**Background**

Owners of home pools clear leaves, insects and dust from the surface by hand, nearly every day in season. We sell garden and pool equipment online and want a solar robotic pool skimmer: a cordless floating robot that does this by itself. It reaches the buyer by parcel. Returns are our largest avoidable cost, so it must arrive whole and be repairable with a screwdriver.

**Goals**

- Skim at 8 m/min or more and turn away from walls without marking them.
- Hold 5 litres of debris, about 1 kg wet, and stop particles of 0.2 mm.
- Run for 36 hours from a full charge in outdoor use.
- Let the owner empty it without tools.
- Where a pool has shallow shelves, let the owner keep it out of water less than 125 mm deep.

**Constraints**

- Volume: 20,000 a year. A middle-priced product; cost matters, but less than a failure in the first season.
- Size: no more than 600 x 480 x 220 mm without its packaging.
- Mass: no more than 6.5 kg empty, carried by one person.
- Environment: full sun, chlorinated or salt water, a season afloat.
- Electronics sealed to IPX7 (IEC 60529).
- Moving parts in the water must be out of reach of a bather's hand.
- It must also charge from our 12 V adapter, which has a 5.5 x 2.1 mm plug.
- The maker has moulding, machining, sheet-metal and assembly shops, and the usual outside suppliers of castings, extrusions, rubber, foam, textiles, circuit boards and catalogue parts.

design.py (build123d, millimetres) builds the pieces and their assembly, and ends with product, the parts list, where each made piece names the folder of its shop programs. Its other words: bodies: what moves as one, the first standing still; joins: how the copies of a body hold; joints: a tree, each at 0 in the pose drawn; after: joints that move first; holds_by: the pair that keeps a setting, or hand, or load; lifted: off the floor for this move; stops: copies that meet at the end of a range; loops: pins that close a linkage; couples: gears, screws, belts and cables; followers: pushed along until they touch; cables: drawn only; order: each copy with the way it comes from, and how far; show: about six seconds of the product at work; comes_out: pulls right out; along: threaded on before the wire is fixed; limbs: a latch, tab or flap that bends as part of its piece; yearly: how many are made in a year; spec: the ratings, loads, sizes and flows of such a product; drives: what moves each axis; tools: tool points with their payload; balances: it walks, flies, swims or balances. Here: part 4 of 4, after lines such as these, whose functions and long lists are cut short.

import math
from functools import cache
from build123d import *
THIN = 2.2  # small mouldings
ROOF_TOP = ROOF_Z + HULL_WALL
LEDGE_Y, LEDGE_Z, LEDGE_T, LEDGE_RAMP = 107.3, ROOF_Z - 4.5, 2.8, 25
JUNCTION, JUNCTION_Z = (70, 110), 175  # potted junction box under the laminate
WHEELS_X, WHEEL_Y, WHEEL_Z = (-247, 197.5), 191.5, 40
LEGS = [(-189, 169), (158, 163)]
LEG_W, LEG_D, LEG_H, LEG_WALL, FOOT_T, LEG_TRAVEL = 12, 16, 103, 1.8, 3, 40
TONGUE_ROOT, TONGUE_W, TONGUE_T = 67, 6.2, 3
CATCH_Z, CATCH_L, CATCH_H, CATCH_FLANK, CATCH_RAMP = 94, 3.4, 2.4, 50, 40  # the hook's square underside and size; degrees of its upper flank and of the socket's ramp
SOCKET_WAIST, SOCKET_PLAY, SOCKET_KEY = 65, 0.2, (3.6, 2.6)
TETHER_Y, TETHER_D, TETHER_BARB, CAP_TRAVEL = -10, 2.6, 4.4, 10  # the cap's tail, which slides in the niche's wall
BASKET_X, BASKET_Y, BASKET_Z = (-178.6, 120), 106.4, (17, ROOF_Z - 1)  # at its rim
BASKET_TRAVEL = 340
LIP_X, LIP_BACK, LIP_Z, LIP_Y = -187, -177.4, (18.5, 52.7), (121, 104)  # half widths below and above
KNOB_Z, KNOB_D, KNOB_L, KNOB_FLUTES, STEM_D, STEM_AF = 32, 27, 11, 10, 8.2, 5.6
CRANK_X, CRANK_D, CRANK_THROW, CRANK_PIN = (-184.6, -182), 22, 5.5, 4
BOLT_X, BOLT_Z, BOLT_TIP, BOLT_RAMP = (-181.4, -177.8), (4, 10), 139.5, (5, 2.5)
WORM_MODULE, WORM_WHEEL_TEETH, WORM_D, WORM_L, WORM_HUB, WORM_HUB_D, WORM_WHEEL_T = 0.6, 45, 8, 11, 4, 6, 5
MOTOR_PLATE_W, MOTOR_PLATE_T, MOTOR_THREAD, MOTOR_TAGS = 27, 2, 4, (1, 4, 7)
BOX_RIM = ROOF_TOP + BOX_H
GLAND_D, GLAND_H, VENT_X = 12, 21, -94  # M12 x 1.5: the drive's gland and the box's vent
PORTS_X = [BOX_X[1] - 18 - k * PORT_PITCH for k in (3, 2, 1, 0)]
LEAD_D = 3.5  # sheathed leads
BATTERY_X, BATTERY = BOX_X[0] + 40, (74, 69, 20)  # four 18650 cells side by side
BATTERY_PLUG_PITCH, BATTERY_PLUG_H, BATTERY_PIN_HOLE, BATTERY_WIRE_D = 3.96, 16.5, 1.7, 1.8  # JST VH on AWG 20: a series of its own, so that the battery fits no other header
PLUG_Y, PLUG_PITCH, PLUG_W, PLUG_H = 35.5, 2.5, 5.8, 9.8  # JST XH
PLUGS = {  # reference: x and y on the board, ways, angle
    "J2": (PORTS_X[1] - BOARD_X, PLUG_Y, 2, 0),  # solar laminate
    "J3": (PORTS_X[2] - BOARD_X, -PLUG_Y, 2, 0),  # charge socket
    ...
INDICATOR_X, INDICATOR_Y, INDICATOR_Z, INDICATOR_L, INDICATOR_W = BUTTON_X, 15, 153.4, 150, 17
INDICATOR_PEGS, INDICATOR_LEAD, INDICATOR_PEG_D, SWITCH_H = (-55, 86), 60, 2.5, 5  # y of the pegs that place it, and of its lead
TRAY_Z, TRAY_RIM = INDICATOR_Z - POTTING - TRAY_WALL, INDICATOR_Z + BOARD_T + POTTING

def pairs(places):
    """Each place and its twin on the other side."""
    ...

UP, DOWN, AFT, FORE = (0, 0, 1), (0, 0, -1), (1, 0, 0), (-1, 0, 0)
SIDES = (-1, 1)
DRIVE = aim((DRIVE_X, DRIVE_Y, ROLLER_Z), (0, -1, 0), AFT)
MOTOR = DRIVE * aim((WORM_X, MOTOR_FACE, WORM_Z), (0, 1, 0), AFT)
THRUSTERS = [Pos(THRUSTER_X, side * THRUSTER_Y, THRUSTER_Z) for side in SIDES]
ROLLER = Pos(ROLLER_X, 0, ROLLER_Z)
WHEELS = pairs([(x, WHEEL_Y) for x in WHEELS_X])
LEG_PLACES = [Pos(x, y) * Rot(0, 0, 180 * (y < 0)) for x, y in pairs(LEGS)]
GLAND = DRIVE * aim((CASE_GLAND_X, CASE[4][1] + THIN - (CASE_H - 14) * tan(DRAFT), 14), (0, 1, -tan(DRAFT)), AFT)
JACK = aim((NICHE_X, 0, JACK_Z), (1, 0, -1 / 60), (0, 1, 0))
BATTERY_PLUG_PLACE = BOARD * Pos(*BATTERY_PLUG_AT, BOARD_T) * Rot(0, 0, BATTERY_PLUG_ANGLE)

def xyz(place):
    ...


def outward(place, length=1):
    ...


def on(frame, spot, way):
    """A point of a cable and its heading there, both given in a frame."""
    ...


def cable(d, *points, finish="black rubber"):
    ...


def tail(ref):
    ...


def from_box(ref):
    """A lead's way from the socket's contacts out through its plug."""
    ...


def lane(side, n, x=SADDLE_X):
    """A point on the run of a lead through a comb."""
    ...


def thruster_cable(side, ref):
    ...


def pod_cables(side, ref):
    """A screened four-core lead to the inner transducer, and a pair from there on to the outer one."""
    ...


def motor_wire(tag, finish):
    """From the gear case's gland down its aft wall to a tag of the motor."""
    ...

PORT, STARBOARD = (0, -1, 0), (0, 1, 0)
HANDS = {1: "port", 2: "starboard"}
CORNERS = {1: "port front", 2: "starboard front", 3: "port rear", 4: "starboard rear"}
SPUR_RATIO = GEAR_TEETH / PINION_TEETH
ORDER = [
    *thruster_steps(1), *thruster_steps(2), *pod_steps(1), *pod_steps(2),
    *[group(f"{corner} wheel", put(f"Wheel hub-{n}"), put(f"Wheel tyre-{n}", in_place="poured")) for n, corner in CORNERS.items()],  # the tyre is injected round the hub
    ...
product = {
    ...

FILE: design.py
    "joints": [
        *[{"name": f"{hand} propeller", "type": "hinge", "on": "hull", "moves": f"{hand} propeller", "at": xyz(THRUSTERS[n - 1]), "axis": list(AFT)} for n, hand in HANDS.items()],
        *[{"name": f"{corner} wheel", "type": "hinge", "on": "hull", "moves": f"{corner} wheel", "at": [*WHEELS[n - 1], WHEEL_Z], "axis": list(UP)} for n, corner in CORNERS.items()],
        *[{"name": f"{corner} leg", "type": "slide", "on": "hull", "moves": f"{corner} leg", "at": [*pairs(LEGS)[n - 1], SOCKET_WAIST], "axis": list(DOWN), "range": [0, LEG_TRAVEL],
           "lifted": True, "holds_by": [f"Leg-{n}", "Chassis-1"]} for n, corner in CORNERS.items()],
        {"name": "basket", "type": "slide", "on": "hull", "moves": "basket", "at": [0, 0, LEDGE_Z], "axis": list(FORE), "range": [0, BASKET_TRAVEL], "after": {"knob": 90}, "comes_out": True},
        {"name": "knob", "type": "hinge", "on": "basket", "moves": "knob", "at": [LIP_X, 0, KNOB_Z], "axis": list(AFT), "range": [0, 90], "holds_by": ["Friction ring-1", "Lock knob-1"]},
        *[{"name": f"{hand} bolt", "type": "slide", "on": "basket", "moves": f"{hand} bolt", "at": [sum(BOLT_X) / 2, side * 60, KNOB_Z + side * sum(BOLT_Z) / 2], "axis": [0, -side, 0],
           "range": [0, 2 * CRANK_THROW]} for side, hand in zip(SIDES, HANDS.values())],
        {"name": "socket cap", "type": "slide", "on": "hull", "moves": "socket cap", "at": xyz(JACK), "axis": outward(JACK), "range": [0, CAP_TRAVEL], "holds_by": ["Socket cap-1", "Charge socket-1"]},
        {"name": "roller", "type": "hinge", "on": "basket", "moves": "roller", "at": xyz(ROLLER), "axis": list(PORT)},
        {"name": "output", "type": "hinge", "on": "hull", "moves": "output", "at": xyz(DRIVE), "axis": list(PORT)},
        {"name": "worm", "type": "hinge", "on": "hull", "moves": "worm", "at": xyz(MOTOR), "axis": list(UP)},
    ],
    "stops": [{"joint": "basket", "at": 0, "between": ["Basket-1", "Chassis-1"]}, *[{"joint": "knob", "at": angle, "between": ["Lock crank-1", "Basket lip-1"]} for angle in (0, 90)],
              *[{"joint": f"{corner} leg", "at": end, "between": [f"Leg-{n}", "Chassis-1"]} for n, corner in CORNERS.items() for end in (0, LEG_TRAVEL)],
              {"joint": "socket cap", "at": 0, "between": ["Socket cap-1", "Charge socket-1"]}, {"joint": "socket cap", "at": CAP_TRAVEL, "between": ["Socket cap-1", "Chassis-1"]}],
    "loops": [{"between": [f"{hand} bolt", "knob"], "type": "slot", "at": [sum(BOLT_X) / 2, side * CRANK_THROW, KNOB_Z + side * CRANK_THROW], "axis": list(AFT), "along": list(UP)}
              for side, hand in zip(SIDES, HANDS.values())],
    "couples": [{"follows": "output", "drive": "roller", "ratio": -SPUR_RATIO, "between": ["Pinion-1", "Roller gear-1"]},
                {"follows": "worm", "drive": "output", "ratio": -WORM_WHEEL_TEETH, "between": ["Worm-1", "Worm wheel-1"]}],
    "limbs": [{"name": f"{corner} catch", "of": f"Leg-{n}", "box": [[-TONGUE_W / 2 - 0.3, LEG_D / 2 - TONGUE_T - 0.3, TONGUE_ROOT + 0.1], [TONGUE_W / 2 + 0.3, LEG_D / 2 + CATCH_H + 0.3, CATCH_Z + CATCH_L + 0.3]],
               "at": xyz(LEG_PLACES[n - 1] * Pos(0, LEG_D / 2 - TONGUE_T / 2, TONGUE_ROOT)), "axis": xyz(LEG_PLACES[n - 1].x_axis.direction), "range": [0, 6]} for n, corner in CORNERS.items()],
    "followers": [{"joint": f"{corner} catch", "between": [f"Leg-{n}", "Chassis-1"], "toward": -1} for n, corner in CORNERS.items()],
    # Roller: 5 mN m x 45 at 26 % (a worm that has lost its grease; 42 % with it), less 12 mN m for the seal, x 16/12 at 95 %; 3600 rpm / 60 = 60 rpm.
    # The propellers sit on their motors' shafts. Each pushes 1.9 N at its rated torque and 1200 rpm; skimming at 9 m a minute takes 0.3 N.
    "drives": [*[{"joint": f"{hand} propeller", "by": [f"Thruster stator-{n}", f"Thruster rotor-{n}"], "rated": 0.015, "peak": 0.035, "speed": 9000} for n, hand in HANDS.items()],
               {"joint": "roller", "by": ["Roller motor-1", "Roller motor shaft-1"], "rated": 0.057, "peak": 0.25, "speed": 360}],
    "tools": [{"on": "Basket-1", "at": [sum(BASKET_X) / 2, 0, BASKET_Z[0] + THIN], "payload_kg": 1}],  # 6 litres of wet leaves
    "balances": True,
    # Rails
    #   Solar laminate, 12 V 1.7 A, on J2, and charge socket, 12 V 1.5 A, on J3: each through a diode to the 2-cell charger.
    #   Battery, 7.4 V, with its thermistor on J1, through a 3 A fuse: battery rail, always live, for the charger and the on/off controller.
    #   Motor rail, 7.4 V 3 A, behind a P-channel switch that the on/off controller holds. From it a regulator makes 3.3 V 0.5 A for the radio controller.
    # Loads and inputs
    #   Three three-phase drivers: thrusters, 0.7 A each, limited to 1 A, on J4 port and J5 starboard; roller motor, 0.4 A, limited to 1.6 A, on J6.
    #   Transducers: a sender, 90 V from a transformer, and a receiver in each pod, J7 port and J8 starboard. Lamps and button: J9, behind a 0.1 A fuse.
    #   The button opens the motor rail in hardware, whatever the program does, and switches the whole robot off.
    #   The drivers report speed: a locked roller is backed off and tried again, and propellers that race, out of the water, are stopped.
    "cables": [
        *[cable(BATTERY_WIRE_D, ((BATTERY_X + 25, pin * PLUG_PITCH - 30, ROOF_TOP + THIN + BATTERY[2]), UP), ((BATTERY_X + 36, pin * BATTERY_PLUG_PITCH - 15, BOX_RIM - 7), (2, 3, 0)),
                on(BATTERY_PLUG_PLACE, (pin * BATTERY_PLUG_PITCH, 0, BATTERY_PLUG_H), DOWN), finish=f"{colour} plastic") for pin, colour in ((1, "red"), (0, "yellow"), (-1, "black"))],
        *[tail(ref) for ref in PLUGS],
        cable(LEAD_D, *from_box("J2"), ((-20, 112, 148), (0.6, 1, -0.3)), ((12, 123, 142), AFT), ((150, 126, 140), AFT), ((163, 124, 152), UP), ((150, 120, 164), FORE),  # a loop, so that the top can be set aside
              ((JUNCTION[0] + 13, JUNCTION[1], JUNCTION_Z - 12), FORE), ((*JUNCTION, JUNCTION_Z), UP)),
        cable(LEAD_D, *from_box("J3"), lane(-1, 1, PORTS_X[2] + 20), lane(-1, 1), ((160, -106, 145), (1, 0.3, 0)), ((192, -55, 139), (0.15, 1, 0)), ((197, -15, 136), (0.1, 1, 0)), on(JACK, (0, 0, -27), UP), on(JACK, (0, 0, -18), UP)),
        thruster_cable(-1, "J4"), thruster_cable(1, "J5"),
        cable(LEAD_D, *from_box("J6"), ((-64, -113, 160), (-0.8, -1, 0.35)), ((-92, -138, 169), (-1, -0.6, 0.1)), on(GLAND, (30, 0, GLAND_H + 12), FORE), on(GLAND, (12, 0, GLAND_H + 12), FORE),
              on(GLAND, (0, 0, GLAND_H), DOWN), on(GLAND, (0, 0, -7.5), DOWN)),
        *[motor_wire(tag, f"{colour} plastic") for tag, colour in zip(MOTOR_TAGS, ("red", "yellow", "black"))],
        *pod_cables(-1, "J7"), *pod_cables(1, "J8"),
        cable(LEAD_D, *from_box("J9"), lane(1, 1, PORTS_X[2] + 20), lane(1, 1), ((165, 108, 148), AFT), ((184, 88, 148), PORT), ((184, -45, 150), PORT), ((196, -57, 150), AFT), ((208, -45, 150), STARBOARD),  # such a loop too
              ((208, 25, 142), (0, 1, -0.1)), ((INDICATOR_X - 5, INDICATOR_LEAD - 11, TRAY_Z - 13), (0.6, 1, 0)), ((INDICATOR_X, INDICATOR_LEAD, TRAY_Z - 1), UP), ((INDICATOR_X, INDICATOR_LEAD, INDICATOR_Z), UP)),
    ],
    "order": ORDER,
    "show": [
        {"move": {"port propeller": 1440, "starboard propeller": -1440, "roller": 720}, "seconds": 2, "steady": True},
        {"move": {"port propeller": 2160, "starboard propeller": -720, "roller": 1080, "port front wheel": 360, "port rear wheel": 360}, "seconds": 1.2, "steady": True},
        {"move": {"knob": 90}, "seconds": 0.6},
        {"move": {"basket": 220}, "seconds": 1.1},
        {"move": {"basket": 0}, "seconds": 0.9},
        {"move": {"knob": 0}, "seconds": 0.5},
    ],
    "spec": {"size": [540, 430, 190], "grams": 5500, "volts": 7.4, "run_hours": 36},
}
